**Background**
The tool room of a stamping shop takes its press dies apart for service and washes off drawing oil, grease and metal fines by hand. It needs an ultrasonic washing station that takes a whole die set, opened into its two halves, without anyone lifting it or reaching into the hot bath.

**Goals**
- Wash one die set of up to 100 kg at a time. Its halves lie side by side, each 460 mm long and 260 mm wide. The half with the guide posts stands 255 mm high.
- Dies arrive on one side and leave on the opposite side, pushed by hand at up to 0.3 m/s, 850 to 1,050 mm above the floor. A second set can wait its turn.
- At least 9 W of ultrasonic power per litre of bath, reaching the tops of the dies as well as their sides.
- Bath at 60 °C within 3 hours, from 20 °C.
- The bath's volume filtered three times an hour, floating oil separated, and sludge easy to clear.
- 50,000 washes in ten years.

**Constraints**
- Floor area 2.3 x 2.2 m in working state, height 2.1 m, dry mass 650 kg.
- Supply: 400 V three-phase, at most 12.6 kW; compressed air at 5 bar.
- Indoors, among oil, steam and mildly alkaline cleaner.
- Nothing may fall when power or air fails. The operator's hands must be clear of anything that moves under power. IEC 60204-1 and ISO 13850 apply.
- Twelve machines a year, in the middle of the price range: cost matters, but less than years of steady service.
- The maker builds special machines. It has machining, welding, sheet metal, painting and electrical assembly, and suppliers for castings, mouldings, forgings, plating, rubber, circuit boards and standard components.

---

Positions: x runs from the back of the machine to the front, y along the die's path, z up from the floor. Sizes are in mm.

**1. What the die asks for**

The halves together are 520 wide, 460 long and 255 high. They must sink below the liquid, and the working height puts the rollers far above it. The lift's load is 100 kg (981 N), normally in the middle of the path. Within the guides of section 5 it may lie up to 83 further forward. Twelve machines a year pay for no moulds or dies, so the machine is mostly sawn tube, laser-cut sheet and bought units.

**2. Keeping the path and the front free**

- A chain hoist would let the die swing over the bath and leave the operator to steer it.
- Guide columns in front of and behind the load would remove the overhang. The front column would stand where a cover over the bath has to hinge.
- I choose one gantry behind the bath, with a carrier that reaches forward. The path stays open at both ends and the front stays free. The price is an overhang of 685 from the guide shafts (x = 550) to the path (x = 1,235).

Roller tops lie at 955. A stroke of 550 takes them to 405, so the posts end at 660, under a liquid level of 754.

**3. Lifting 100 kg at arm's length**

- **Force.** The carrier is estimated at 63 kg, so (63 + 100) x 9.81 = 1,600 N. An 80 bore at 5 bar gives 2,510 N, or about 2,250 N after seal friction. A screw drive would also do it, but only two positions are needed.
- **Place.** The cylinder stands at x = 630, in the gap between the two tanks. That is 80 nearer the load than the shafts, which relieves the guides.
- **Guides.** Two 40 mm shafts carry two blocks each, 160 apart. The die alone puts 981 x 605 / (2 x 160) = 1,855 N on each block. With the carrier I estimate 2,400 to 2,700 N. A die against the front guide adds 981 x 83 / 320 = 254 N, so the worst is about 2,950 N. Self-aligning high-load bushings rated at 8,200 N last (8,200 / 2,950)³ x 50 km = 1,070 km, nearly a million dips of 1.1 km per thousand.
- **Carrier.** Stainless 304 tube, left bare because cavitation would strip a coat. The immersed legs and forks are 50 x 50 x 3, the rest 50 x 50 x 2. At worst the die bends the legs by 981 x 433 = 425 N m: 54 MPa if one leg took it all (7,800 mm³), against a yield of 210.
- **Holding.** A 5,000 N rod lock and pilot check valves hold the lift if air fails.

**4. Getting sound onto the top of the die**

The bath holds about 350 L. Four wall boxes with twelve 60 W transducers each give 2,880 W, or 8.2 W/L: too little, and only from the sides. A box on the floor would lie under sludge and behind the platform. A fifth box with sixteen transducers therefore forms the lid. The total is 3,840 W, or 11 W/L.

The lid's face must touch liquid, so a sliding lid would need a second movement. A hinged one does both in a single swing: shut, its face lies at 742.5, 11 below the surface.

- **Torque.** The cylinder pulls the lid open with about 2,040 N on a shortest arm of 76, which is 155 N m. The lid's weight needs an estimated 107 N m.
- **Shaft.** At full push the 25 mm shaft bends by 2,510 x 404 / 4 = 254 N m. At the key seat (about 1,250 mm³) that is 203 MPa. Bright C45 bar carries it with a factor of about two against yielding; fatigue at the key seat is to be tested.

**5. Keeping a rolling die out of the bath**

- Six rollers on each table and six on the platform carry the die. Both tables stand against the deck. The widest gap, 105 between axles, is less than half the die's width (130), so not even a half laid crosswise tips. A far table set off by 55 would leave 160, and such a half would tip in.
- A weighted stop swings on each end axle of the platform. An arriving die tips the far one under the roller tops, and it rights itself behind the die; a hand tips the near one to let the die out. The stops leave 520 for a die of 460.
- Each table has the same pair. Its inner stop keeps a die from the open bath, its outer one from the table's end. At 0.3 m/s a full die brings 100 x 0.3² / 2 = 4.5 J; whether the stops' bars and cheeks take that has to be worked out. A stop sweeps some 45 inward as it rights itself, so a die needs 460 + 45 = 505. Axles at a pitch of 100 would leave 500; at 104 they leave 520.
- Tapered guides on the far table end 7 inside each platform rail and steer the die past the carrier's legs.

**6. A bath that stays clean and never heats dry**

- The bath runs over a lip along its rear wall into a second tank. There oil leaves over a toothed weir, and a pump returns liquid through a filter at 20 L/min.
- The bath's float switch lies in the overflow trough. It is up only while liquid runs over the lip, 7 above the lid's face, so heaters and ultrasound work only with enough liquid to wet that face once the lid is shut. For the ultrasound the controller must also wait for the lid's own switch.
- The floor folds down to a sludge trough with a G3 clean-out plug.
- Two 4 kW heaters warm both tanks, about 420 L: 420 x 4.19 x 40 / 8 = 8,800 s, or 2.4 h before losses. Mineral wool 20 thick on the bath's four walls limits those; the floor and the second tank are bare. Three hours leave 1.5 kW for losses and for warming the steel; if they take more, both need wool too.

**7. A frame for half a tonne of liquid and steel**

Base tubes are 40 x 60 x 2.5, the tanks' bearers 50 x 50 x 3, posts 40 x 40 x 2.5, in S235. The thin walls serve the mass limit. The tank's legs stand within 50 of cross tubes, so its weight hardly bends the bearers.

**8. Leads, hoses and hands**

- The cabinet hangs on the gantry, away from the bath. Its leads drop inside a post in three lanes: heaters, pump and signals, ultrasound. Under the tank they lie in trays.
- The lid's lead hangs in a slack loop beside the hinge.
- Two buttons on opposite sides of the cabinet, some 700 apart, must both be held for lift or lid to move. The lift moves only with the lid open, and the lid only with the lift down. The emergency stop on the cabinet cuts the loads and the valves; whether the far table, out of its reach, needs another must be settled under ISO 13850.

**Making**

- Frames: sawn, some ends mitred, MIG welded, then painted or powder coated.
- Tanks, boxes and trays: laser cut and folded. The stainless is TIG welded and passivated.
- Carriage plates: faced and tapped after the carrier is welded, so that the bearing blocks stand in line.
- Lid hubs: reamed and broached in line in the welded lid. The lever is milled from C45.
- Guide shafts: cut from hardened shafting, faced and chamfered.
- Bought: cylinders, shaft supports, bearings, rollers, transducers, generator, heaters, pump, valves and switchgear.

**Assembly and service**

1. Weld and paint the frame, then fit and level its feet.
2. Set in the wash tank with its boxes, then the overflow tank, pump and filter.
3. Fit both cylinders while the top is open, then the deck.
4. Lower the carrier in by its lifting ears, then add shafts and blocks. Shims under the shaft supports take up weld scatter.
5. Fit heaters and lid, bolt on the tables, then hang and wire the cabinet.
6. Set the lift's rod so that the empty platform stands 2 above the tables.

Heaters come out to the front. The strainer slides back from under the overflow pipe and lifts out by its handle.

**Check against the brief**

| Target | Verdict |
|---|---|
| 100 kg die set, 460 x 520 x 255 | Met: 2,250 N against 1,600 N |
| Path height 850 to 1,050 | Met: 955 |
| Straight path, second set waiting | Path straight, the push over its climb of 2 to 4 to be tested; a waiting die stands between two stops, whose strength is open |
| 9 W/L, tops included | Met: 11 W/L installed; cleaning to be tested |
| 60 °C in 3 h | To be tested: 2.4 h before losses |
| Three bath volumes an hour | Met by setting: 1,200 / 350 = 3.4 |
| Oil separated, sludge cleared | To be tested |
| 50,000 washes | Lift bearings met; fatigue of the carrier's welds to be worked out; lid shaft and wear of the radiating faces to be tested |
| 2.3 x 2.2 x 2.1 m | Met as drawn: 2.04 x 1.87 x 1.87, with feet and mains inlet; the guards must fit in the 0.26 and 0.33 left |
| 650 kg dry | Estimated at 491 kg without guards; to be weighed |
| 12.6 kW | To be tested: the ratings add to 8.0 + 4.0 + 0.37 + 0.1 = 12.5 kW, before the pump motor's losses; if the pump draws over 0.5 kW, the PLC must drop the heaters while the ultrasound runs |
| Nothing falls; hands clear; standards | Not met: a burst hose lets the lid fall, and a second person can reach the moving lift and lid; an emergency stop for the far table is still to be settled; the rest is provided for, to be tested |
| Oil, steam, mild alkali | Not met: the guide shafts are bare steel and must be chromed; the vented cabinet is to be tested |
| Middle price | Not costed: bought units and guards have to be priced before release |

Trade-offs I accept, except where a change is asked for:
- The long overhang lets the loaded platform sink by an estimated 4 in the middle and 6 at its outer rail. The 2 of preset only shares that out. A leaving die must still climb 2 to 4; if one person can't push it over, carrier and shafts must be made stiffer.
- Dies must run lengthwise. Laid crosswise, one behind the other, the halves take 2 x 260 = 520. That is all the stops leave, and none could right itself.
- The half with posts belongs on the gantry side. The raised lid's face stands at x = 1,543, inside the line of the front guide. Posts on that side could strike it, so the far table must get a bar that stops them.
- The near table has no guides. Its rails alone keep a leaving die on the rollers.
- The lid has no rod lock. Check valves in the valve manifold hold it, so a hose that bursts beyond them lets it fall shut, slowed only by the flow controls. A pilot check valve must sit directly in the cylinder's rod-end port, which carries the lid's weight; it will need a bleed for service. Its pilot air has to be worked out: drawn from the cylinder's other end, it would keep the valve open when the lid is stopped on its way down, as the manifold's checks hold that air in.
- Two-hand control protects the operator, not a second person at the tables. Interlocked guards around the bath must keep lift and lid still while open; how they clear waiting dies and the lid's swing has to be worked out, and they add cost and a movement to each load.

**Where the lid or the lift can still strike someone**

The model that follows has neither the check valve in the lid cylinder's port nor the guards. Both hold up its release.

design.py (build123d, millimetres) builds the pieces and their assembly, and ends with product, the parts list, where each made piece names the folder of its shop programs. Its other words: bodies: what moves as one, the first standing still; joins: how the copies of a body hold; joints: a tree, each at 0 in the pose drawn; stops: copies that meet at the end of a range; loops: pins that close a linkage; cables: drawn only; order: each copy with the way it comes from, and how far; show: about six seconds of the product at work; along: threaded on before the wire is fixed; yearly: how many are made in a year; spec: the ratings, loads, sizes and flows of such a product; drives: what moves each axis; tools: tool points with their payload. Part 1 of 5:

FILE: design.py
"""Ultrasonic die washing station: roller tables, dipping lift, flip lid, heated bath and overflow tank.

x runs from the back of the gantry to the lid hinge, y along the roller path, z up. "Near" is -y.
"""
from math import atan2, cos, degrees, hypot, radians, sin, tan

from build123d import *


# ---------------------------------------------------------------- sizes

# Box sections: width, height, wall
BASE_TUBE, BEARER_TUBE, POST_TUBE, PEDESTAL_TUBE = (40, 60, 2.5), (50, 50, 3), (40, 40, 2.5), (80, 40, 3)
TABLE_TUBE, CARRIER_TUBE, SMALL_TUBE, LID_TUBE, RUNG_TUBE = (40, 40, 2), (50, 50, 2), (30, 30, 2), (25, 25, 2), (40, 25, 2)
FORK_TUBE = (50, 50, 3)
POST, CARRIER, LID_BAR = POST_TUBE[0], CARRIER_TUBE[0], LID_TUBE[0]
CLEAR = {3: 3.4, 4: 4.5, 5: 5.5, 6: 6.6, 8: 9, 10: 11, 16: 18, 20: 22}
CHAMFER, LEAD_IN = 1, 0.5
WELD_GAP = 0.4  # on the diameter of a hole that a pipe is welded into
CRUSH_D, CRUSH_BORE, RIVET_NUT = 20, 12, {5: 7, 6: 9}  # bolts pass tubes in sleeves, screws enter them by rivet nuts
CRUSH_HOLE = CRUSH_D + WELD_GAP

# Frame
BASE_L, BASE_W, BASE_Z, BASE_TOP = 1970, 1050, 80, 140
SIDE_Y, INNER_W, BASE_MID = (BASE_W - POST) / 2, BASE_W - 2 * POST, (BASE_Z + BASE_TOP) / 2
GANTRY_L, GANTRY_TOP, BRACE_TOP, DECK_Z = 690, 1870, 800, 890
BEARER_Y, SHORT_BEARER_Y, BASE_TIE_X, BEARER_TIE_X = 395, 155, 1750, (550, 710)
FOOT_Y, MID_FOOT_X, FOOT_PLATE, FOOT_PLATE_T, LEG_PLATE_T, FOOT_D = 465, 870, 36, 16, 12, 60
HINGE_MEMBER_X, PEDESTAL_H, PEDESTAL_PLATE, PLATE_T = 1680, 100, 100, 10
CABLE_HOLE, CABLE_IN_Z, CABLE_OUT_Z = 27, (1345, 1390, 1435), (190, 235, 280)
CABLE_WAYS = [(POST / 2, 1), *((GANTRY_L - POST / 2, lane) for lane in range(3))]  # post and hole
TRAY_L, TRAY_W, TRAY_H, TRAY_T, TRAY_X, TRAY_Z = 600, 40, 30, 1.5, 1250, 100

# Deck
DECK_T, DECK_RIM, DECK_X = 2, 22, (GANTRY_L + BASE_L) / 2
OPENING_X, OPENING_W, SKIRT_H, SKIRT_T = (785, 1625), 640, 70, 1.2
SLOT_X, SLOT_W = (1700, 1915), 74
DECK_SCREW_X = (910, 1235, 1560)  # under the rollers
DECK_GLAND, GLAND_D, GLAND_THREAD = (1775, 85), 12, 11  # M12 x 1.5 for each ultrasonic lead

# Roller tables
PATH_X, TABLE_L, TABLE_W, TABLE_TOP = 1235, 780, 400, DECK_Z + DECK_T  # the tables' rails lie on the deck
RAIL_L, RAIL_H, RAIL_FLANGE, RAIL_LIP, RAIL_T = 600, 77, 30, 14, 2.5
ROLLER_D, ROLLER_Z, ROLLER_PITCH, ROLLERS, AXLE_D = 50, 930, 104, 6, 12
ROLLER_SPAN, ROLLER_TOP = TABLE_L - 2 * RAIL_FLANGE, ROLLER_Z + ROLLER_D / 2
ROLLER_Y = [(k - (ROLLERS - 1) / 2) * ROLLER_PITCH for k in range(ROLLERS)]
RAIL_SCREW_PITCH, RAIL_SCREW_EDGE, TABLE_BOLT_PITCH = 200, 13, 500
COLLAR_D, TABLE_ROLLER_L = 18, ROLLER_SPAN - 10
GUIDE_Y, GUIDE_L, GUIDE_LAND, GUIDE_T, GUIDE_Z, GUIDE_REACH = 475, 280, 30, 5, 960, (55, 17)  # lead-in on the far table

# Die stops; their bars are measured outward and upward from a roller's axle
STOP_DROP, STOP_TILT, STOP_T, STOP_PLAY = ROLLER_Z - DECK_Z - DECK_T, 85, 3, 1
STOP_TUBE, STOP_RISE, STOP_DRAIN = (20, 20, 2), 27, 10
STOP_BAR, STOP_WEIGHT = ((0, STOP_TUBE[0]), (STOP_RISE, STOP_RISE + STOP_TUBE[1])), ((1, 26), (-STOP_DROP, 8 - STOP_DROP))

# Wash tank: a wet wall, mineral wool and a casing
TANK_REAR, TANK_L, TANK_W, TANK_Z, TANK_TOP, TANK_T, CASING_T, JACKET = 730, 996, 840, 200, 740, 2, 1, 23
TANK_X, WET_L, WET_W, WOOL_T = TANK_REAR + TANK_L / 2, TANK_L - 2 * JACKET, TANK_W - 2 * JACKET, JACKET - TANK_T - CASING_T
WET_TOP, WET_RIM, TROUGH_W, TROUGH_Z, TROUGH_T = 840, 16, 40, (688, 750), 1.5
SUMP_X, SUMP_W, SUMP_Z, DRAIN_Z, DRAIN_D, DRAIN_L, DRAIN_THREAD = 1245, 130, 150, 213, 101.6, 54, 87.9  # the thread is G3
FLOOR_T, OUTLET_Z = 2.5, 186  # the drain valve is at the far end of the trough
BOX_L, BOX_H, BOX_DEPTH, BOX_BACK_T, BOX_Z, CONDUIT_PITCH = 590, 350, 85, 1.5, 510, 390
GASKET_T, GASKET_SET = 2, 1.6  # as cut, and squeezed by a fifth
TRANSDUCER_GRID = (135, 105, 4, 3)
SLEEVE_D, CONDUIT_L, CONDUIT_BORE, CONDUIT_ROOT, CONDUIT_RELIEF = 25, 52, 10.5, 17.6, (18, 22)  # within the wall
CONDUIT_D, CONDUIT_COLLAR = 20, (32, 3)  # the collar lies inside the box and backs the whole gasket
SOCKET_D, SOCKET_L, SOCKET_THREAD = 27, 53, 18
HEATER_Y, HEATER_Z, NECK_D, NECK_L, FLANGE_D, FLANGE_PCD, HEATER_FLANGE_T = 358, 255, 64, 67, 105, 88, 12
OVERFLOW_Y, OVERFLOW_Z, OVERFLOW_D, OVERFLOW_L = -345, 718, 56, 35
SAMPLE_Y, RETURN_Y, PROBE_Z = -130, 120, 300
PAD_T, PAD_SCREW, PAD_HOLE, PAD_WASHER = 3, 45, 12, (22, CLEAR[6], 2)  # foot pads of both tanks

# Overflow tank
REAR_X, REAR_Y, REAR_FLOOR_Z, REAR_TOP, REAR_T = (115, 515), (-420, 180), (225, 255), 625, 2
REAR_L, REAR_W, REAR_MID = REAR_X[1] - REAR_X[0], REAR_Y[1] - REAR_Y[0], (sum(REAR_X) / 2, sum(REAR_Y) / 2)
REAR_FALL = (REAR_FLOOR_Z[1] - REAR_FLOOR_Z[0]) / REAR_L
REAR_RIM, REAR_RIM_H, REAR_LEG_X = 25, 16, (135, 495)
GUTTER_W, GUTTER_Z, WEIR_Y, WEIR_Z, WEIR_TEETH = 40, (500, 557), (-340, 120), (530, 555), 23
BAFFLE_Y, BAFFLE_Z, STRAINER_Z, STRAINER_H, STRAINER_T, STRAINER_ROD_PITCH = -175, (300, 565), 420, 140, 1, 80
STRAINER_X, FLOAT_AT = (245, 505), (100, -385, 577)
LOW_FLOAT, SUCTION_AT, REAR_DRAIN, OIL_OUTLET = (330, 360), (100, 140, 290), (-60, 262), (40, 522)  # in the far side and the back
VALVE_REACH, TAIL_D, TAIL_L, HOSE_D, HOSE_GRIP = 75, 16, 38, 22, 20

# Lift
SHAFT_X, SHAFT_Y, SHAFT_D, SHAFT_L, LIFT_STROKE = 550, 255, 40, 995, 550
SHAFT_PAD_T, SUPPORT_PITCH, SUPPORT_FLANGE, SUPPORT_H = 15, 80, 16, 40  # SHF40
BLOCK_W, BLOCK_L, BLOCK_CENTRE, BLOCK_SHOULDER, BLOCK_HOLES, BLOCK_PITCH = 102, 90, 40, 22, (80, 60), 160  # SC40
LOW_Z, BEAM_PITCH, ARM_Y = 942, 205, 145
HIGH_Z, CARRIAGE_Z, CHEEK_T = LOW_Z + BEAM_PITCH, LOW_Z + BEAM_PITCH / 2, 12
CHEEK_Y, LEG_X, LEG_Y = SHAFT_Y - BLOCK_CENTRE - CHEEK_T, 885, 205
EAR_Y, EAR_W, EAR_TOP, EAR_T = 265, 40, 943, 10
PLATFORM_X, PLATFORM_W, PLATFORM_H, PLATFORM_T, BATH_PITCH = (920, 1588), 580, 80, 3, 104
BATH_Z = ROLLER_Z - LIFT_STROKE
FORK_TOP = BATH_Z - STOP_DROP - PLATFORM_T
BATH_SPAN = PLATFORM_X[1] - PLATFORM_X[0] - 2 * PLATFORM_T
BATH_ROLLER_L = BATH_SPAN - 18
LIFT_X, BRACKET_T, LOCK_L, LIFT_FLANGE_T, LIFT_FLANGE_HOLES = 630, 20, 80, 12, (63, 126)

# Air cylinders of the SC80 tie-rod pattern: rod thread M20 x 1.5, four M10 on a 70 square, ports G3/8
BORE, ROD_D, CAP, CAP_L, CYLINDER_HOLES, PISTON_L, PORT_L = 80, 25, 94, 33, 70, 41, 14
PORT, PORT_DEPTH, PORT_Y = (16.7, 1.34), 11, 10
DEAD_L, ROD_OUT, JOINT_GAP, JOINT_L, JOINT_STUD = 2 * CAP_L + PISTON_L, 35, 18, 85, 54
LIFT_FOOT = BASE_Z + LIFT_FLANGE_T
LIFT_JOINT_Z = LOW_Z + CARRIER / 2 - JOINT_L

# Lid
HINGE_X, HINGE_D, HINGE_PLAY, HINGE_L, PACKER_T = 1735, 25, 0.04, 440, 6
PILLOW_Y, PILLOW_H, PILLOW_PITCH, PILLOW_FOOT = 202, 36.5, 105, 15  # UCP205
HINGE_Z = DECK_Z + DECK_T + PACKER_T + PILLOW_H
HUB_Y, HUB_D, HUB_L, ARM_T = 143, 56, 45, 20
KEY_W, KEY_H, KEY_L, KEY_SEAT, KEYWAY_W, KEYWAY_TO = 8, 7, 40, 4, 8.07, 15.8  # DIN 6885, keyways D10
LID_W, LID_L, LID_X, LID_Z, LADDER_L = 610, 670, 1643, HINGE_Z + 140, 110
PAN_W, PAN_L, PAN_H = 590, 630, 100
LID_GRID = (135, 135, 4, 4)  # transducers
STUB_D, STUB_L, STUB_COLLAR = 25, 30, (32, 3)
LEVER_R, LEVER_ANGLE, LEVER_W, LEVER_H, LEVER_NOSE, LEVER_FILLET = 125, 36, 50, 42, 50, 12
FORK_W, FORK_ROOT, FORK_R = 26, 66, 9
PIN_D, PIN_FIT, PIN_HEAD, CLIP_GROOVE = 20, 19.96, (26, 4), (19, 1.3)  # DIN 471
PIVOT_X, PIVOT_H, EYE_L, LID_STROKE, ROD_END_L = 1832, 40, 50, 175, 77
PIVOT_Z = BASE_TOP + PEDESTAL_H + PLATE_T + PIVOT_H
PIN_X, PIN_Z = HINGE_X + LEVER_R * cos(radians(LEVER_ANGLE)), HINGE_Z - LEVER_R * sin(radians(LEVER_ANGLE))
CYLINDER_LEAN, CYLINDER_SPAN = degrees(atan2(PIN_X - PIVOT_X, PIN_Z - PIVOT_Z)), hypot(PIN_X - PIVOT_X, PIN_Z - PIVOT_Z)

# Cabinet
CAB_L, CAB_D, CAB_H, CAB_T, CAB_BORDER = GANTRY_L, 286, 590, 1.5, 25
CAB_BACK, CAB_Z = -BASE_W / 2, GANTRY_TOP - CAB_H
CAB_FACE, CAB_Y, CAB_MID = CAB_BACK - CAB_D, CAB_BACK - CAB_D / 2, CAB_Z + CAB_H / 2
CAB_BOLT_Z = (1500, 1800)
DOOR_GAP, DOOR_DEPTH, DOOR_T, DOOR_PIVOT, LUG_T = 2.5, 22, 2, 12, 6
DOOR_L, DOOR_H = CAB_L - 2 * (CAB_BORDER + DOOR_GAP), CAB_H - 2 * (CAB_BORDER + DOOR_GAP)
DOOR_X, DOOR_Y = CAB_BORDER + DOOR_GAP + DOOR_PIVOT, CAB_FACE + DOOR_PIVOT
SEAT, SEAT_T, SEAT_DEPTH, FOAM_W, FOAM_T, FOAM_SET = (580, 516), 2, 30, 10, 6, 4  # the door's seal
DOOR_SWING, STAY_ARMS, STAY_PAD, STAY_T, STAY_PIN = 95, (180, 300), (80, 26, PLATE_T), 3, (8, 4)
LATCH_X, LATCH_D, LATCH_FLATS, LATCH_SQUARE, CAM_L, CAM_T, CAM_DEPTH = 603, 22, 20, 8, 45, 4, SEAT_DEPTH + SEAT_T
CONTROLLER_Z, CONTROLLER_CUT, SCREEN_Z, SCREEN_CUT, BUTTON_HOLE = 1770, (45, 45), 1580, (192, 138), 22.5  # IEC 61554, IEC 60947-5
BUTTONS, STOP_BUTTON = [(-90, 1698), (-30, 1698), (30, 1698), (90, 1698), (-50, 1465)], (50, 1465)
REAR_BUTTON = (50, 1560)  # for the other hand, on the opposite side
PANEL_X, PANEL_Z, PANEL_L, PANEL_H, PANEL_T, PANEL_STANDOFF, PANEL_HOLES = 325, 1683, 530, 290, 2, 16, (500, 260)
DIN_Z, DIN_L, DIN_H, DIN_SCREW_PITCH, DUCT_Z = (1772, 1622), 500, 7.5, 480, 1697  # TS35 rails
TERMINALS = (156, 70, 62)
GENERATOR_X, GENERATOR, GENERATOR_HOLES = 290, (340, 210, 150), (300, 170)
FAN_Z, FAN_W, FAN_BORE, FAN_HOLES, FAN_H, FAN_COVER_T = 1420, 140, 134, 124.5, 25, 5
LOUVRE_W, LOUVRE_OPENING, LOUVRE_H, VENT_X, VENT_GRID = 204, 172, 28, 560, (12, 105, 14, 2)
MAINS_Y, SWITCH_Z, SWITCH_H = CAB_BACK - 57, 1700, 72
INLET_Z, INLET_D, INLET_DEPTH, INLET_HOLES, INLET_T = 1590, 54, 34, 60, 6
FIELD_CABLES, RELIEF_Z, RELIEF_HOLES = [(475, 51, 8), (487, 41, 8), (505, 41, 7), (520, 51, 8)], 1560, (460, 536)  # x, from the back, diameter
EARTH_X, EARTH_Z, EARTH_LAND, EARTH_LUG_T, LOCK_WASHER_T = 550, 1460, 2, 1, 0.7

# Service plate behind the deck
SERVICE_X, SERVICE_Y, SERVICE_H, SERVICE_T = (45, 695), (225, 420), 210, 5
SERVICE_TOP = BASE_TOP + SERVICE_T
PUMP_X, PUMP_Y, PUMP_Z, PUMP_HOLES = 405, 300, 260, (90, 116)
FILTER_X, FILTER_PORT_Z, FILTER_HOLES = 625, 440, (100, 100)
REGULATOR_X, VALVES_X, FIELD_X, AIR_Z = 95, 225, 440, 320
REGULATOR_HOLES, VALVE_HOLES, FIELD_HOLES = (60, 0, 2, 1), (116, 0, 2, 1), (216, 0, 2, 1)
FIELD_BOX, FIELD_WALL, FIELD_ENTRIES, FIELD_ENTRY_PITCH = (200, 130, 55), 3, 10, 16
BOARD, BOARD_T, BOARD_HOLES, BOARD_RISE, BOARD_UP = (160, 70), 1.6, (75, 60, 3, 2), 10, 15
PLUGS = [(70, 10.5), *((FIELD_ENTRY_PITCH * (3.5 - k), -21) for k in range(FIELD_ENTRIES - 2)), (-70, 3)]  # valves, eight sensors, PLC

UP, DOWN, FRONT, BACK, FAR, NEAR = (0, 0, 1), (0, 0, -1), (1, 0, 0), (-1, 0, 0), (0, 1, 0), (0, -1, 0)
SIDES = (-1, 1)
ON, UNDER = (Align.CENTER, Align.CENTER, Align.MIN), (Align.CENTER, Align.CENTER, Align.MAX)

# Pipes through each tank wall: across the wall as seen from outside, height, diameter
CONDUITS = [(s * CONDUIT_PITCH / 2, BOX_Z, SLEEVE_D) for s in SIDES]
NEAR_PORTS = [*CONDUITS, (SUMP_X - TANK_X, DRAIN_Z, DRAIN_D)]
LEVEL_PORT = ((WET_L - TROUGH_W) / 2, OVERFLOW_Z, SOCKET_D)  # the bath's float lies inside the overflow trough
FAR_PORTS = [*CONDUITS, LEVEL_PORT, (TANK_X - SUMP_X, OUTLET_Z, OVERFLOW_D)]
FRONT_PORTS = [*CONDUITS, *((s * HEATER_Y, HEATER_Z, NECK_D) for s in SIDES), (SAMPLE_Y, HEATER_Z, SOCKET_D)]
REAR_SOCKETS = [(-RETURN_Y, HEATER_Z, SOCKET_D), (-OVERFLOW_Y, PROBE_Z, SOCKET_D)]
REAR_PORTS = [*CONDUITS, *REAR_SOCKETS, (-OVERFLOW_Y, OVERFLOW_Z, OVERFLOW_D)]


# ---------------------------------------------------------------- features that many pieces share

def grid(dx, dy, nx=2, ny=2, at=(0, 0)):
    return [(at[0] + (i - (nx - 1) / 2) * dx, at[1] + (j - (ny - 1) / 2) * dy) for i in range(nx) for j in range(ny)]


def circle(d, count):
    return [(d / 2 * cos(radians(360 * k / count)), d / 2 * sin(radians(360 * k / count))) for k in range(count)]


def outline(plane, *points):
    with BuildSketch(plane) as sketch:
        Polygon(*points, align=None)
    return sketch.sketch


def turned(*points):
    """A half section (radius, z) revolved about z."""
    revolve(outline(Plane.XZ, *points), Axis.Z)


def block(x, y, z, mode=Mode.ADD):
    """A block between two values on each axis; a single value is a width about the middle."""
    spans = [v if isinstance(v, tuple) else (-v / 2, v / 2) for v in (x, y, z)]
    with Locations(tuple(sum(s) / 2 for s in spans)):
        Box(*(abs(b - a) for a, b in spans), mode=mode)


def rounds(d, z, spots=((0, 0),), plane=Plane.XY, mode=Mode.ADD):
    """Round bosses between two heights above the plane."""
    with Locations(*(plane.location * Pos(u, v, min(z)) for u, v in spots)):
        Cylinder(d / 2, abs(z[1] - z[0]), align=ON, mode=mode)


def holes(d, z, spots=((0, 0),), plane=Plane.XY):
    rounds(d, z, spots, plane, Mode.SUBTRACT)


def hexagon(flats, z, mode=Mode.ADD):
    with BuildSketch(Plane.XY.offset(z[0])) as sketch:
        RegularPolygon(flats / 2, 6, major_radius=False)
    extrude(sketch.sketch, z[1] - z[0], mode=mode)


def strip(plane, t, *points, r=None):
    """The section of a folded sheet that lies left of the line through the points; inner radius r, or one thickness."""
    r, line = r or t, [Vector(p) for p in points]
    ways = [(b - a).normalized() for a, b in zip(line, line[1:])]
    lefts = [Vector(-w.Y, w.X) for w in (ways[0], *ways, ways[-1])]
    back = [p + (a + b) * (t / (1 + a.dot(b))) for p, a, b in zip(line, lefts, lefts[1:])]
    with BuildSketch(plane) as sketch:
        Polygon(*line, *back[::-1], align=None)
        for p, q, a, b in zip(line[1:], back[1:], ways, ways[1:]):
            inner, outer = (q, p) if a.cross(b).Z > 0 else (p, q)
            fillet(sketch.vertices().sort_by_distance(inner)[0], r)
            fillet(sketch.vertices().sort_by_distance(outer)[0], r + t)
    return sketch.sketch


def flange(start, end, t, height, ear=0):
    """A flange folded up on the right of the edge from start to end; past the bend it is an ear wider at each end."""
    along = Vector(end) - Vector(start)
    way = along.normalized()
    plane = Plane(Vector(end), x_dir=(way.Y, -way.X, 0), z_dir=-way)
    extrude(strip(plane, t, (-t, 0), (2 * t, 0), (2 * t, height)), along.length, dir=-way)
    if ear:
        extrude(outline(plane.offset(-ear), (t, 2 * t), (2 * t, 2 * t), (2 * t, height), (t, height)), along.length + 2 * ear, dir=-way)


def pan(length, width, height, t):
    """A sheet with four flanges whose corners close for welding."""
    x, y = length / 2 - 2 * t, width / 2 - 2 * t
    corners = [(-x, -y), (x, -y), (x, y), (-x, y)]
    block(2 * x, 2 * y, (0, t))
    for start, end in zip(corners, corners[1:] + corners[:1]):
        flange(start, end, t, height, ear=t - 0.2)


def tube(section, length, start=0, end=0):
    """Box section along x about its middle. Its -y face keeps the length; start and end are mitre angles."""
    w, h, wall = section
    with BuildSketch(Plane.YZ) as sketch:
        RectangleRounded(w, h, 2 * wall)
        RectangleRounded(w - 2 * wall, h - 2 * wall, wall, mode=Mode.SUBTRACT)
    extrude(sketch.sketch, length / 2, both=True)
    for s, angle in zip(SIDES, (start, end)):
        if angle:
            split(bisect_by=Plane((s * length / 2, -w / 2, 0), z_dir=(s * cos(radians(angle)), sin(radians(angle)), 0)), keep=Keep.BOTTOM)


def plain_tube(section, length, start=0, end=0):
    with BuildPart() as part:
        tube(section, length, start, end)
    return part.part


def ring(d, bore, length):
    with BuildPart() as part:
        rounds(d, (0, length))
        if bore:
            holes(bore, (0, length))
    return part.part


def plate(length, width, t, r=3, at=(0, 0)):
    with BuildSketch() as sketch:
        with Locations(at):
            RectangleRounded(length, width, r)
    extrude(sketch.sketch, t)


# ---------------------------------------------------------------- frame

def make_base_rail():
    return plain_tube(BASE_TUBE, BASE_L, 45, 45)


def make_base_end():
    with BuildPart() as part:
        tube(BASE_TUBE, BASE_W, 45, 45)
        holes(CLEAR[16], (-POST, 0), grid(2 * FOOT_Y, 0, 2, 1))
    return part.part


TANK_LEG_X = [TANK_X + s * (TANK_L - CARRIER) / 2 for s in SIDES]
TANK_SCREW_X = [x - s * PAD_SCREW for s, x in zip(SIDES, TANK_LEG_X)]
REAR_SCREW_X = [x - s * PAD_SCREW for s, x in zip(SIDES, REAR_LEG_X)]
BEARER_X, SHORT_BEARER_X = (POST, BASE_TIE_X - POST / 2), (POST, BEARER_TIE_X[0] - POST / 2)
PEDESTAL_TIE_X, HINGE_BEARER_X = (BASE_TIE_X + POST / 2, BASE_L - POST), (HINGE_MEMBER_X + POST / 2, BASE_L - POST)
SPACER_Y, GANTRY_POST_Z, DECK_POST_Z = (BEARER_Y + BEARER_TUBE[0] / 2, INNER_W / 2), (BASE_TOP, GANTRY_TOP - POST), (BASE_TOP, DECK_Z - POST)


def mid(ends):
    return (ends[0] + ends[1]) / 2


def span(ends):
    return ends[1] - ends[0]


def bearer(ends, screws):
    with BuildPart() as part:
        tube(BEARER_TUBE, span(ends))
        holes(RIVET_NUT[6], (0, POST), [(x - mid(ends), 0) for x in screws])
    return part.part


def make_bearer():
    return bearer(BEARER_X, REAR_SCREW_X + TANK_SCREW_X)


def make_short_bearer():
    return bearer(SHORT_BEARER_X, REAR_SCREW_X)


def make_base_tie():
    return plain_tube(BASE_TUBE, INNER_W)


def make_bearer_tie():
    return plain_tube(BASE_TUBE, 2 * BEARER_Y - BEARER_TUBE[0])


def make_base_spacer():
    """The hole takes the stem of a middle foot, or vents the tube."""
    with BuildPart() as part:
        tube(BASE_TUBE, span(SPACER_Y))
        holes(CLEAR[16], (-POST, 0), [(FOOT_Y - mid(SPACER_Y), 0)])
    return part.part


def make_pedestal_tie():
    return plain_tube(BASE_TUBE, span(PEDESTAL_TIE_X))


def make_pedestal():
    return plain_tube(PEDESTAL_TUBE, PEDESTAL_H)


def make_pedestal_plate():
    with BuildPart() as part:
        plate(PEDESTAL_PLATE, PEDESTAL_PLATE, PLATE_T)
        holes(10, (0, PLATE_T), grid(CYLINDER_HOLES, CYLINDER_HOLES))
    return part.part


def make_lift_saddle():
    """Hangs under the two bearer ties; the large holes clear the heads of the cylinder's screws."""
    with BuildPart() as part:
        plate(span(BEARER_TIE_X) + POST / 2, 160, PLATE_T)
        holes(10, (0, PLATE_T), grid(*LIFT_FLANGE_HOLES))
        holes(20, (0, PLATE_T), grid(CYLINDER_HOLES, CYLINDER_HOLES))
    return part.part


def make_foot_plate():
    with BuildPart() as part:
        plate(FOOT_PLATE, FOOT_PLATE, FOOT_PLATE_T)
        holes(16, (0, FOOT_PLATE_T))
    return part.part


def make_cable_tray():
    """Carries leads and hoses under the tank, clear of its hot floor; ties pass the slots."""
    y = TRAY_W / 2
    with BuildPart() as part:
        extrude(strip(Plane.YZ, TRAY_T, (-y, TRAY_H), (-y, 0), (y, 0), (y, TRAY_H)), TRAY_L / 2, both=True)
        with BuildSketch():
            with GridLocations(135, 14, 5, 2):
                SlotOverall(20, 5)
        extrude(amount=TRAY_T, mode=Mode.SUBTRACT)
    return part.part


def make_gantry_post():
    return plain_tube(POST_TUBE, span(GANTRY_POST_Z))


def make_cabinet_post():
    """Carries the cabinet, and is the trunking from it down to the base."""
    with BuildPart() as part:
        tube(POST_TUBE, span(GANTRY_POST_Z))
        for d, reach, heights in ((CRUSH_HOLE, (-POST, POST), CAB_BOLT_Z), (CABLE_HOLE, (-POST, 0), CABLE_IN_Z), (CABLE_HOLE, (0, POST), CABLE_OUT_Z)):
            holes(d, reach, [(z - mid(GANTRY_POST_Z), 0) for z in heights])
    return part.part


def make_deck_post():
    return plain_tube(POST_TUBE, span(DECK_POST_Z))


def make_top_side():
    return plain_tube(POST_TUBE, GANTRY_L, 45, 45)


def make_frame_end():
    return plain_tube(POST_TUBE, BASE_W, 45, 45)


def make_cross_member():
    return plain_tube(POST_TUBE, INNER_W)


def make_side_brace():
    return plain_tube(POST_TUBE, GANTRY_L - 2 * POST)


def make_deck_side():
    """Drilled through both walls, so that it serves either side when turned over."""
    with BuildPart() as part:
        tube(POST_TUBE, BASE_L - GANTRY_L, 0, 45)
        holes(RIVET_NUT[5], (-POST, POST), [(x - DECK_X, 0) for x in DECK_SCREW_X])
        holes(CRUSH_HOLE, (-POST, POST), grid(TABLE_BOLT_PITCH, 0, 2, 1, (PATH_X - DECK_X, 0)), Plane.XZ)
    return part.part


def make_hinge_member():
    with BuildPart() as part:
        tube(POST_TUBE, INNER_W)
        holes(CRUSH_HOLE, (-POST, POST), grid(2 * PILLOW_Y, 0, 2, 1, (0, HINGE_MEMBER_X - HINGE_X + PILLOW_PITCH / 2)))
    return part.part


def make_hinge_bearer():
    with BuildPart() as part:
        tube(POST_TUBE, span(HINGE_BEARER_X))
        holes(CRUSH_HOLE, (-POST, POST), [(HINGE_X + PILLOW_PITCH / 2 - mid(HINGE_BEARER_X), 0)])
    return part.part


def make_crush_sleeve():
    """Welded at both ends and dressed flush."""
    return ring(CRUSH_D, CRUSH_BORE, POST)


def grommet(wall, pierced=0):
    """For a wall that lies under z = 0."""
    r = CABLE_HOLE / 2
    with BuildPart() as part:
        turned((r - 1.5, 1), (r + 1.5, 1), (r + 1.5, 0), (r, 0), (r, -wall), (r + 1, -wall), (r, -wall - 1), (r - 1.5, -wall - 1))
        if pierced:
            turned((pierced / 2, -2), (r, -2), (r, -3), (pierced / 2, -3))
    return part.part


def make_post_grommet():
    return grommet(POST_TUBE[2])


def make_cabinet_grommet():
    return grommet(POST_TUBE[2] + CAB_T)


def make_membrane_grommet():
    """Closes the way that only the frame's earth wire takes."""
    return grommet(POST_TUBE[2] + CAB_T, 5)


def make_deck():
    """A drip tray; its rim is left out where the roller tables cross it."""
    x, y = (BASE_L - GANTRY_L) / 2 - 2 * DECK_T, BASE_W / 2 - 2 * DECK_T
    a, b = (PATH_X - DECK_X + s * (TABLE_L / 2 + DECK_T) for s in SIDES)
    with BuildPart() as part:
        block(2 * x, 2 * y, (0, DECK_T))
        for start, end in (((x, -y), (x, y)), ((-x, y), (-x, -y))):
            flange(start, end, DECK_T, DECK_RIM, ear=2 * DECK_T)
        for start, end in (((-x, -y), (a, -y)), ((b, -y), (x, -y)), ((x, y), (b, y)), ((a, y), (-x, y))):
            flange(start, end, DECK_T, DECK_RIM)
        for ends, width in ((OPENING_X, OPENING_W), (SLOT_X, SLOT_W)):
            block(tuple(v - DECK_X for v in ends), width, (0, DECK_T), Mode.SUBTRACT)
        holes(CLEAR[6], (0, DECK_T), [(v - DECK_X, s * SIDE_Y) for s in SIDES for v in DECK_SCREW_X])
        holes(CLEAR[10] + 2, (0, DECK_T), grid(PILLOW_PITCH, 2 * PILLOW_Y, at=(HINGE_X - DECK_X, 0)))
        holes(GLAND_D + 0.5, (0, DECK_T), [(DECK_GLAND[0] - DECK_X, DECK_GLAND[1])])
    return part.part


def make_deck_skirt():
    """Two of these line the opening and lead drips back into the bath."""
    x, y = span(OPENING_X) / 2 + 2 * SKIRT_T, OPENING_W / 2 + 2 * SKIRT_T
    with BuildPart() as part:
        extrude(strip(Plane.XY, SKIRT_T, (-x, -y), (x, -y), (x, y - SKIRT_T)), SKIRT_H)
    return part.part


# ---------------------------------------------------------------- roller tables

TABLE_LEG_Z = (BASE_Z + LEG_PLATE_T, TABLE_TOP)


def make_table_leg():
    return plain_tube(TABLE_TUBE, span(TABLE_LEG_Z), 0, 45)


def make_leg_plate():
    """Butt welded under a table leg and dressed flush."""
    with BuildPart() as part:
        plate(POST, POST, LEG_PLATE_T, 2 * TABLE_TUBE[2])
        holes(16, (0, LEG_PLATE_T))
    return part.part


def make_table_head():
    with BuildPart() as part:
        tube(TABLE_TUBE, TABLE_W, 45, 45)
        holes(RIVET_NUT[5], (0, POST), grid(RAIL_SCREW_PITCH, 0, 2, 1, (0, POST / 2 - RAIL_SCREW_EDGE)), Plane.XZ)
    return part.part


def make_table_rung():
    return plain_tube(TABLE_TUBE, TABLE_W - 2 * POST)


def make_table_stretcher():
    return plain_tube(TABLE_TUBE, TABLE_L - 2 * POST)


def make_table_link():
    """The stretcher that is bolted to the side of the deck."""
    with BuildPart() as part:
        tube(TABLE_TUBE, TABLE_L - 2 * POST)
        holes(CRUSH_HOLE, (-POST, POST), grid(TABLE_BOLT_PITCH, 0, 2, 1, (0, DECK_Z - TABLE_TOP)), Plane.XZ)
    return part.part


def make_roller_rail():
    """A lipped channel; the web's inner face is x = 0. Three foot holes make it fit either side."""
    with BuildPart() as part:
        section = strip(Plane.XZ, RAIL_T, (RAIL_FLANGE, RAIL_H - RAIL_LIP), (RAIL_FLANGE, RAIL_H), (0, RAIL_H), (0, 0), (RAIL_FLANGE, 0))
        extrude(section, RAIL_L / 2, both=True)
        holes(CLEAR[8], (0, RAIL_T), [(y, ROLLER_Z - TABLE_TOP) for y in ROLLER_Y], Plane.YZ)
        holes(CLEAR[5], (0, RAIL_T), grid(0, RAIL_SCREW_PITCH, 1, 3, (RAIL_FLANGE - RAIL_SCREW_EDGE, 0)))
    return part.part


def guide(reach):
    """Welded to a rail's web, it steers a die in line with the platform."""
    with BuildPart() as part:
        extrude(outline(Plane.XY, (0, 0), (reach, 0), (reach, GUIDE_LAND), (1, GUIDE_L), (0, GUIDE_L)), GUIDE_T / 2, both=True)
    return part.part


def make_rear_guide():
    return guide(GUIDE_REACH[0])


def make_front_guide():
    return guide(GUIDE_REACH[1])


def roller(length, flooded=False):
    r, end, bore = ROLLER_D / 2, length / 2, AXLE_D / 2 + 0.04
    with BuildPart() as part:
        turned((bore, -end), (r, -end), (r, end), (bore, end), (bore, end - 15), (r - 1.5, end - 15), (r - 1.5, 15 - end), (bore, 15 - end))
        fillet(part.edges().filter_by(GeomType.CIRCLE).group_by(SortBy.RADIUS)[-1], 3)
        if flooded:
            holes(10, (-end, end), circle(33, 6))
    return part.part


def axle(width):
    with BuildPart() as part:
        rounds(AXLE_D, (-width / 2, width / 2))
        for s in SIDES:
            holes(8, (s * width / 2, s * (width / 2 - 18)))
    return part.part


def spacer_ring(width, roller_length):
    return ring(COLLAR_D, AXLE_D + 0.08, (width - roller_length) / 2 - 0.2)


def make_table_roller():
    return roller(TABLE_ROLLER_L)


def make_table_axle():
    return axle(ROLLER_SPAN)


def make_table_axle_ring():
    return spacer_ring(ROLLER_SPAN, TABLE_ROLLER_L)


def make_bath_roller():
    return roller(BATH_ROLLER_L, flooded=True)


def make_bath_axle():
    return axle(BATH_SPAN)


def make_bath_axle_ring():
    return spacer_ring(BATH_SPAN, BATH_ROLLER_L)


def make_stop_cheek():
    """A stop swings on an axle's rings: a die from outside, or a hand, tips it under the roller tops until the tail lands, and its weight rights it."""
    (inner, outer), (_, top) = STOP_BAR
    (heel, toe), (sole, instep) = STOP_WEIGHT
    tail = [tuple(Vector(u, sole).rotate(Axis.Z, -STOP_TILT))[:2] for u in (-10, -20)]
    with BuildPart() as part:
        extrude(outline(Plane.XY, (heel, sole), (toe, sole), (toe, instep), (outer, top), (inner, top), (inner, 20), *tail[::-1]), STOP_T / 2, both=True)
        holes(COLLAR_D + 0.3, (-STOP_T, STOP_T))
        holes(STOP_DRAIN, (-STOP_T, STOP_T), [tuple(map(mid, STOP_BAR))])  # vents and drains the bar
    return part.part


def flat_bar(section, roller_length):
    with BuildPart() as part:
        block(*map(span, section), roller_length + 2 * STOP_PLAY)
    return part.part


def make_stop_bar():
    return plain_tube(STOP_TUBE, BATH_ROLLER_L + 2 * STOP_PLAY)


def make_stop_weight():
    return flat_bar(STOP_WEIGHT, BATH_ROLLER_L)


def make_gate_bar():
    return plain_tube(STOP_TUBE, TABLE_ROLLER_L + 2 * STOP_PLAY)


def make_gate_weight():
    return flat_bar(STOP_WEIGHT, TABLE_ROLLER_L)


def make_levelling_foot():
    with BuildPart() as part:
        turned((0, 0), (FOOT_D / 2, 0), (FOOT_D / 2, 7), (24, 12), (12, 16), (10, 24), (8, 24), (8, 110), (0, 110))
        hexagon(22, (24, 36))
    return part.part


# ---------------------------------------------------------------- wash tank

def make_tank_floor():
    """Folded down to a sludge trough across the middle."""
    x, (a, b), drop = TANK_L / 2 - CASING_T, (SUMP_X - TANK_X + s * SUMP_W / 2 for s in SIDES), SUMP_Z - TANK_Z
    with BuildPart() as part:
        extrude(strip(Plane.XZ, FLOOR_T, (-x, 0), (a, 0), (a, drop), (b, drop), (b, 0), (x, 0)), TANK_W / 2 - CASING_T, both=True)
    return part.part


def pierce(ports, t):
    for u, z, d in ports:
        holes(d + WELD_GAP, (0, t), [(u, z - TANK_Z)])


def tank_wall(width, ports, ear, sump=None):
    """A wet wall rises past the jacket to a folded rim; the side walls close the sludge trough."""
    top = WET_TOP - TANK_Z - 2 * TANK_T
    with BuildPart() as part:
        with BuildSketch() as sketch:
            with Locations((0, FLOOR_T)):
                Rectangle(width, top - FLOOR_T, align=(Align.CENTER, Align.MIN))
            if sump is not None:
                with Locations((sump, FLOOR_T)):
                    Rectangle(SUMP_W - 2 * FLOOR_T, TANK_Z - SUMP_Z, align=(Align.CENTER, Align.MAX))
                fillet(sketch.vertices().group_by(Axis.Y)[1].sort_by(Axis.X)[1:3], 2 * FLOOR_T)
                fillet(sketch.vertices().group_by(Axis.Y)[0], FLOOR_T)
        extrude(amount=TANK_T)
        flange((width / 2, top), (-width / 2, top), TANK_T, WET_RIM, ear)
        pierce(ports, TANK_T)
    return part.part


def make_tank_near_wall():
    return tank_wall(WET_L + 2 * TANK_T, NEAR_PORTS, WET_RIM - TANK_T, SUMP_X - TANK_X)


def make_tank_far_wall():
    return tank_wall(WET_L + 2 * TANK_T, FAR_PORTS, WET_RIM - TANK_T, TANK_X - SUMP_X)


def make_tank_front_wall():
    return tank_wall(WET_W, FRONT_PORTS, 2 * TANK_T)


def make_tank_rear_wall():
    return tank_wall(WET_W, REAR_PORTS, 2 * TANK_T)


def make_overflow_trough():
    """Its lip, as wide as the bath, skims the surface and holds the level over the lid's face."""
    with BuildPart() as part:
        extrude(strip(Plane.XZ, TROUGH_T, (0, 0), (TROUGH_W, 0), (TROUGH_W, span(TROUGH_Z))), WET_W / 2, both=True)
    return part.part


def casing(width, ledge, ports, sump=None):
    """Its top is folded in over the insulation."""
    top = TANK_TOP - TANK_Z
    with BuildPart() as part:
        block(width, (0, top - 2 * CASING_T), (0, CASING_T))
        extrude(strip(Plane.YZ, CASING_T, (top, -WOOL_T), (top, CASING_T), (0, CASING_T)), ledge / 2, both=True)
        if sump is not None:
            block((sump - SUMP_W / 2, sump + SUMP_W / 2), (SUMP_Z - TANK_Z, 0), (0, CASING_T))
        pierce(ports, CASING_T)
        for u, z, d in ports:
            if z + d / 2 > TANK_TOP:
                block(tuple(u + s * (d + WELD_GAP) / 2 for s in SIDES), (z - TANK_Z, top), 2 * JACKET, Mode.SUBTRACT)
    return part.part


def make_near_casing():
    return casing(TANK_L, TANK_L, NEAR_PORTS, SUMP_X - TANK_X)


def make_far_casing():
    return casing(TANK_L, TANK_L, FAR_PORTS, TANK_X - SUMP_X)


def make_front_casing():
    return casing(TANK_W - 2 * CASING_T, WET_W + 2 * TANK_T, FRONT_PORTS)


def make_rear_casing():
    return casing(TANK_W - 2 * CASING_T, WET_W + 2 * TANK_T, REAR_PORTS)


def insulation(width, ports):
    with BuildPart() as part:
        block(width, (FLOOR_T, TANK_TOP - TANK_Z - 2 * TANK_T), (0, WOOL_T))
        pierce(ports, WOOL_T)
    return part.part


def make_near_insulation():
    return insulation(WET_L, NEAR_PORTS)


def make_far_insulation():
    return insulation(WET_L, FAR_PORTS)


def make_front_insulation():
    return insulation(WET_W + 2 * WOOL_T, FRONT_PORTS)


def make_rear_insulation():
    return insulation(WET_W + 2 * WOOL_T, REAR_PORTS)


def make_tank_leg():
    return plain_tube(CARRIER_TUBE, TANK_Z - BASE_TOP - PAD_T)


def make_leg_pad():
    """The hole leaves 3 mm each way for the scatter of the two weldments."""
    with BuildPart() as part:
        plate(90, CARRIER, PAD_T, at=(20, 0))
        holes(PAD_HOLE, (0, PAD_T), [(PAD_SCREW, 0)])
    return part.part


def make_conduit_sleeve():
    return ring(SLEEVE_D, SLEEVE_D - 4, JACKET)


def make_heater_neck():
    return ring(NECK_D, NECK_D - 4, NECK_L)


def make_heater_flange():
    with BuildPart() as part:
        rounds(FLANGE_D, (0, PLATE_T))
        holes(NECK_D - 6, (0, PLATE_T))
        holes(6, (0, PLATE_T), circle(FLANGE_PCD, 6))
    return part.part


def make_heater_gasket():
    with BuildPart() as part:
        rounds(FLANGE_D, (0, GASKET_T))
        holes(NECK_D - 6, (0, GASKET_T))
        holes(CLEAR[6], (0, GASKET_T), circle(FLANGE_PCD, 6))
    return part.part


def make_heater():
    """Three hairpin elements in a brass flange."""
    with BuildPart() as part:
        rounds(FLANGE_D, (0, HEATER_FLANGE_T))
        holes(CLEAR[6], (0, HEATER_FLANGE_T), circle(FLANGE_PCD, 6))
        rounds(8, (-640, 0), circle(40, 6))
        rounds(50, (-650, -640))
    return part.part


def make_heater_cap():
    with BuildPart() as part:
        turned((32, 0), (35, 0), (35, 24), (34, 25), (35, 26), (35, 50), (30, 56), (8, 56), (7, 66), (0, 66), (0, 52), (32, 48))
        rounds(18, (33, 47), [(0, 28)], Plane.XZ)
    return part.part


def make_tank_socket():
    """A weld socket, tapped M20 x 1.5 at its outer end."""
    with BuildPart() as part:
        rounds(SOCKET_D, (0, SOCKET_L))
        chamfer(part.edges().sort_by(Axis.Z)[-1], CHAMFER)
        holes(18.5, (0, SOCKET_L))
        holes(20, (SOCKET_L - SOCKET_THREAD, SOCKET_L))
    return part.part


def make_socket_plug():
    """DIN 908: the seal in its collar bears on z = 0."""
    with BuildPart() as part:
        rounds(20, (-14, 0))
        rounds(25, (0, 4))
        hexagon(10, (-4, 4), Mode.SUBTRACT)
    return part.part


def make_angle_valve():
    """Screws into a socket; the hose tail looks to +y, the handwheel is in line with the socket."""
    z = VALVE_REACH
    with BuildPart() as part:
        turned((0, -14), (10, -14), (10, z - 24), (15, z - 18), (15, z + 14), (8, z + 20), (8, z + 30), (3, z + 30), (3, z + 38), (22, z + 38), (22, z + 44), (0, z + 44))
        hexagon(24, (0, 8))
        rounds(TAIL_D, (-TAIL_L, 0), [(0, z)], Plane.XZ)
        holes(13, (-14, z + 8))
        holes(12, (-TAIL_L, 0), [(0, z)], Plane.XZ)
    return part.part


def ball_valve(thread, bore, d, length, lever):
    """Shut: the lever lies across the bore."""
    with BuildPart() as part:
        turned((0, -14), (thread / 2, -14), (thread / 2, 0), (d / 2, 0), (d / 2, 0.7 * length), (thread / 2 + 3, 0.8 * length), (thread / 2 + 3, length), (0, length))
        rounds(10, (-d / 2 - 10, 0), [(0, 0.4 * length)], Plane.XZ)
        block((-8, lever), (d / 2 + 10, d / 2 + 13), (0.4 * length - 8, 0.4 * length + 8))
        for reach in ((-14, 0.2 * length), (0.6 * length, length)):
            holes(bore, reach)
    return part.part


def make_drain_valve():
    return ball_valve(47.8, 38, 68, 85, 140)


def make_oil_cock():
    return ball_valve(20, 10, 27, 36, 30)


def make_hose_clip():
    with BuildPart() as part:
        rounds(HOSE_D + 1.4, (-4.5, 4.5))
        block(18, (HOSE_D / 2, HOSE_D / 2 + 9), 9)
        holes(HOSE_D, (-4.5, 4.5))
    return part.part


def make_temperature_probe():
    with BuildPart() as part:
        turned((0, -110), (3, -110), (3, -14), (10, -14), (10, 8), (6, 8), (6, 24), (0, 24))
        hexagon(24, (0, 8))
    return part.part


def make_level_switch():
    with BuildPart() as part:
        turned((0, -105), (8.5, -105), (8.5, -62), (4, -58), (4, -14), (10, -14), (10, 8), (6, 8), (6, 18), (0, 18))
        hexagon(24, (0, 8))
    return part.part


def make_drain_socket():
    """The clean-out of the sludge trough."""
    r, bore = DRAIN_D / 2, DRAIN_THREAD / 2
    with BuildPart() as part:
        turned((r - 3, 0), (r, 0), (r, DRAIN_L), (bore, DRAIN_L), (bore, DRAIN_L - 24), (r - 3, DRAIN_L - 28))
    return part.part


def make_drain_plug():
    """A screwed cup with a bar across it; its collar seals on z = 0."""
    r = DRAIN_THREAD / 2
    with BuildPart() as part:
        turned((0, -22), (r, -22), (r, 0), (59, 0), (59, 4), (57, 6), (r, 6), (r - 4, 2), (r - 4, -19), (0, -19))
        rounds(10, (3 - r, r - 3), [(0, -5)], Plane.YZ)
    return part.part


def make_overflow_socket():
    with BuildPart() as part:
        turned((22, 0), (OVERFLOW_D / 2, 0), (OVERFLOW_D / 2, OVERFLOW_L), (23.9, OVERFLOW_L), (23.9, OVERFLOW_L - 22), (22, OVERFLOW_L - 22))
    return part.part


def make_overflow_pipe():
    return ring(47.8, 42, 300)  # G1 1/2


def make_transducer_box():
    """The radiating pan of an immersible box; the face is z = 0."""
    with BuildPart() as part:
        pan(BOX_L, BOX_H, BOX_DEPTH - BOX_BACK_T, TANK_T)
    return part.part


def make_box_back():
    with BuildPart() as part:
        plate(BOX_L, BOX_H, BOX_BACK_T, 2)
        holes(CONDUIT_D + WELD_GAP, (0, BOX_BACK_T), grid(CONDUIT_PITCH, 0, 2, 1))
    return part.part


def make_conduit():
    """Holds a box to the tank wall and takes its lead out; M20 x 1.5 beyond the relief, and tapped for a gland or plug."""
    r, root, (a, b) = CONDUIT_D / 2, CONDUIT_ROOT / 2, CONDUIT_RELIEF
    collar, foot = CONDUIT_COLLAR[0] / 2, -CONDUIT_COLLAR[1]
    with BuildPart() as part:
        turned((0, foot), (collar, foot), (collar, 0), (r, 0), (r, a), (root, a), (root, b), (r, b), (r, CONDUIT_L - r + root), (root, CONDUIT_L), (0, CONDUIT_L))
        holes(CONDUIT_BORE, (foot, CONDUIT_L))
        holes(GLAND_D, (CONDUIT_L - GLAND_THREAD, CONDUIT_L))
    return part.part


def make_conduit_gasket():
    return ring(CONDUIT_COLLAR[0], CONDUIT_D + 0.5, GASKET_T)


def make_cable_gland():
    with BuildPart() as part:
        turned((0, -8), (GLAND_D / 2, -8), (GLAND_D / 2, 5.5), (8.4, 5.5), (8.4, 16), (6, 22), (0, 22))
        hexagon(15, (0, 3.5))
        holes(5, (-8, 22))
    return part.part


def make_conduit_plug():
    """Lets a box breathe as the bath warms and cools it."""
    with BuildPart() as part:
        rounds(GLAND_D, (-7, 0))
        hexagon(17, (0, 6))
        holes(6, (-7, 5))  # the membrane across the bore is not drawn
        holes(2, (-10, 10), [(0, 3.5)], Plane.XZ)
    return part.part


def make_transducer():
    """Front horn, two piezo rings with their electrode lugs, back mass and bolt."""
    with BuildPart() as part:
        turned((0, 0), (24, 0), (24, 4), (19, 20), (19, 24), (17.5, 24), (17.5, 35), (19, 35), (19, 46), (0, 46))
        hexagon(14, (46, 53))
        block(6, (17, 26), (29, 30))
        block(6, (-26, -17), (34, 35))
    return part.part

# ---------------------------------------------------------------- overflow tank

def make_rear_tank_shell():
    """Back wall and sloping floor in one; oil leaves both bays over the toothed weir into the gutter."""
    x, (a, b) = REAR_L / 2, (y - REAR_MID[1] for y in WEIR_Y)
    low, high, sill, head = (z - REAR_TOP for z in (*REAR_FLOOR_Z, *WEIR_Z))
    teeth = [(a + (b - a) * k / (2 * WEIR_TEETH), sill + 10 * (1 - k % 2)) for k in range(2 * WEIR_TEETH + 1)]
    with BuildPart() as part:
        extrude(strip(Plane.XZ, REAR_T, (-x, 0), (-x, low), (x - REAR_T, high - REAR_T * REAR_FALL)), REAR_W / 2 - REAR_T, both=True)
        extrude(outline(Plane.YZ.offset(-x), *teeth, (b, head), (a, head)), REAR_T, both=True, mode=Mode.SUBTRACT)
        for d, (y, z) in ((SOCKET_D, FLOAT_AT[1:]), (SOCKET_D, SUCTION_AT[1:]), (OVERFLOW_D, REAR_DRAIN)):
            holes(d + WELD_GAP, (-x, REAR_T - x), [(y - REAR_MID[1], z - REAR_TOP)], Plane.YZ)
    return part.part


def make_rear_tank_front():
    with BuildPart() as part:
        block(REAR_W - 2 * REAR_T, (REAR_FLOOR_Z[1] - REAR_TOP, 0), (0, REAR_T))
    return part.part


def rear_tank_side(pierced):
    x, (low, high, under, over) = REAR_L / 2, (z - REAR_TOP for z in (*REAR_FLOOR_Z, *GUTTER_Z))
    with BuildPart() as part:
        extrude(outline(Plane.XY, (-x, low), (x, high), (x, 0), (-x, 0), (-x, over), (-x - GUTTER_W, over), (-x - GUTTER_W, under), (-x, under)), REAR_T)
        if pierced:
            holes(SOCKET_D + WELD_GAP, (0, REAR_T), [(LOW_FLOAT[0] - REAR_MID[0], LOW_FLOAT[1] - REAR_TOP)])
    return part.part


def make_rear_tank_side():
    return rear_tank_side(False)


def make_rear_tank_far_side():
    return rear_tank_side(True)


def make_rear_tank_rim():
    with BuildPart() as part:
        pan(REAR_L + 2 * REAR_RIM, REAR_W + 2 * REAR_RIM, REAR_RIM_H, REAR_T)
        block(REAR_L - 2 * REAR_T, REAR_W - 2 * REAR_T, (0, REAR_T), Mode.SUBTRACT)
    return part.part


def make_oil_gutter():
    """Closed on top, so that an overfull tank reaches its upper float switch before it spills."""
    with BuildPart() as part:
        extrude(strip(Plane.XZ, REAR_T, (0, span(GUTTER_Z)), (-GUTTER_W, span(GUTTER_Z)), (-GUTTER_W, 0), (0, 0)), REAR_W / 2 - REAR_T, both=True)
        holes(SOCKET_D + WELD_GAP, (-GUTTER_W, 0), [(OIL_OUTLET[0] - REAR_MID[1], OIL_OUTLET[1] - GUTTER_Z[0])], Plane.YZ)
    return part.part


def make_baffle():
    """Calms the inflow; liquid passes under it to the pump."""
    with BuildPart() as part:
        block(REAR_L - 2 * REAR_T, span(BAFFLE_Z), (0, REAR_T))
    return part.part


STRAINER_Y = (REAR_Y[0] + 47, BAFFLE_Y - 15)


def make_strainer_rod():
    return ring(8, 0, REAR_L - 2 * REAR_T)


def make_strainer():
    """Slides back along its two rods from under the overflow pipe, and lifts out; oil floats out through its ends."""
    with BuildPart() as part:
        pan(span(STRAINER_X), span(STRAINER_Y), STRAINER_H, STRAINER_T)
        with BuildSketch():
            with GridLocations(14, 75, 17, 2):
                SlotOverall(60, 3, rotation=90)
        extrude(amount=STRAINER_T, mode=Mode.SUBTRACT)
        with BuildSketch(Plane.YZ):
            with Locations(*grid(14, 0, 11, 1, (0, STRAINER_H / 2))):
                SlotOverall(STRAINER_H - 30, 3, rotation=90)
        extrude(amount=span(STRAINER_X), both=True, mode=Mode.SUBTRACT)
    return part.part


def make_strainer_handle():
    return ring(8, 0, span(STRAINER_Y) - 2 * STRAINER_T)


# ---------------------------------------------------------------- lift

def shaft_pad(width, more=()):
    with BuildPart() as part:
        plate(width, SUPPORT_PITCH + 40, SHAFT_PAD_T)
        holes(10, (0, SHAFT_PAD_T), [*grid(0, SUPPORT_PITCH, 1, 2), *more])
    return part.part


def make_shaft_foot_pad():
    return shaft_pad(POST)


def make_shaft_head_pad():
    return shaft_pad(90, grid(62, SUPPORT_PITCH))


def make_guide_shaft():
    with BuildPart() as part:
        rounds(SHAFT_D, (0, SHAFT_L))
        chamfer(part.edges().filter_by(GeomType.CIRCLE), CHAMFER)
    return part.part


SUPPORT_CLAMP = (-29, 14, 28)  # seat of the clamp screw's head


def make_shaft_support():
    """SHF40: a slit hub on a two-bolt flange."""
    x, y, z = SUPPORT_CLAMP
    with BuildPart() as part:
        with BuildSketch() as sketch:
            Polygon((34, 0), (0, 63), (-34, 0), (0, -63), align=None)
            fillet(sketch.vertices(), 11)
        extrude(amount=SUPPORT_FLANGE)
        rounds(56, (0, SUPPORT_H))
        block((x - 10, 0), 34, (0, SUPPORT_H))
        holes(SHAFT_D + 0.02, (0, SUPPORT_H))
        block((x - 10, 0), 2, (0, SUPPORT_H), Mode.SUBTRACT)
        holes(12, (0, SUPPORT_FLANGE), grid(0, SUPPORT_PITCH, 1, 2))
        for d, reach in ((16.6, (-30, -y)), (CLEAR[10], (-y, 0)), (10, (0, 30))):
            holes(d, reach, [(x, z)], Plane.XZ)
    return part.part


def make_bearing_block():
    """SC40 housing: the shaft runs along z, the mounting face looks to +y."""
    half = [(BLOCK_W / 2, BLOCK_CENTRE), (BLOCK_W / 2, 14), (46, 10), (46, -14), (BLOCK_W / 2, -16), (BLOCK_W / 2, -BLOCK_SHOULDER), (30, -BLOCK_SHOULDER), (18, -38)]
    with BuildPart() as part:
        extrude(outline(Plane.XY, *half, *((-x, y) for x, y in half[::-1])), BLOCK_L / 2, both=True)
        holes(SHAFT_D + 0.04, (-BLOCK_L, BLOCK_L))
        holes(CLEAR[8], (-BLOCK_CENTRE, BLOCK_SHOULDER), grid(*BLOCK_HOLES), Plane.XZ)
    return part.part


def make_carriage_plate():
    with BuildPart() as part:
        plate(BLOCK_W + 2, BEAM_PITCH + CARRIER, CHEEK_T)
        holes(8, (0, CHEEK_T), [p for s in SIDES for p in grid(*BLOCK_HOLES, at=(0, s * BLOCK_PITCH / 2))])
    return part.part


def make_carriage_beam():
    return plain_tube(CARRIER_TUBE, 2 * CHEEK_Y)


def make_carriage_post():
    return plain_tube(CARRIER_TUBE, BEAM_PITCH - CARRIER)


def make_carrier_arm():
    return plain_tube(CARRIER_TUBE, LEG_X - SHAFT_X - CARRIER)


def make_carrier_head():
    return plain_tube(CARRIER_TUBE, 2 * LEG_Y + CARRIER)


LEG_Z, FORK_X = (FORK_TOP - CARRIER, HIGH_Z - CARRIER / 2), (LEG_X - CARRIER / 2, PLATFORM_X[1])


def make_carrier_leg():
    return plain_tube(FORK_TUBE, span(LEG_Z), 45, 0)


def make_carrier_fork():
    """Open at its tip, so that it drains."""
    return plain_tube(FORK_TUBE, span(FORK_X), 45, 0)


def make_fork_tie():
    return plain_tube(CARRIER_TUBE, 2 * LEG_Y - CARRIER)


def make_lifting_ear():
    """Takes a crane hook when the carrier is set in; two tabs reach over to the leg."""
    x, tab, foot = EAR_W / 2, EAR_Y - LEG_Y - CARRIER / 2, FORK_TOP + 80 - EAR_TOP
    with BuildPart() as part:
        block(EAR_W, (foot, 0), EAR_T)
        for y in (foot, foot / 2 - EAR_W):
            block((x, tab), (y, y + EAR_W), EAR_T)
        holes(18, (-EAR_T, EAR_T), [(0, -25)])
    return part.part


BATH_ROLLERS = grid(BATH_PITCH, 0, ROLLERS, 1, (0, BATH_Z))
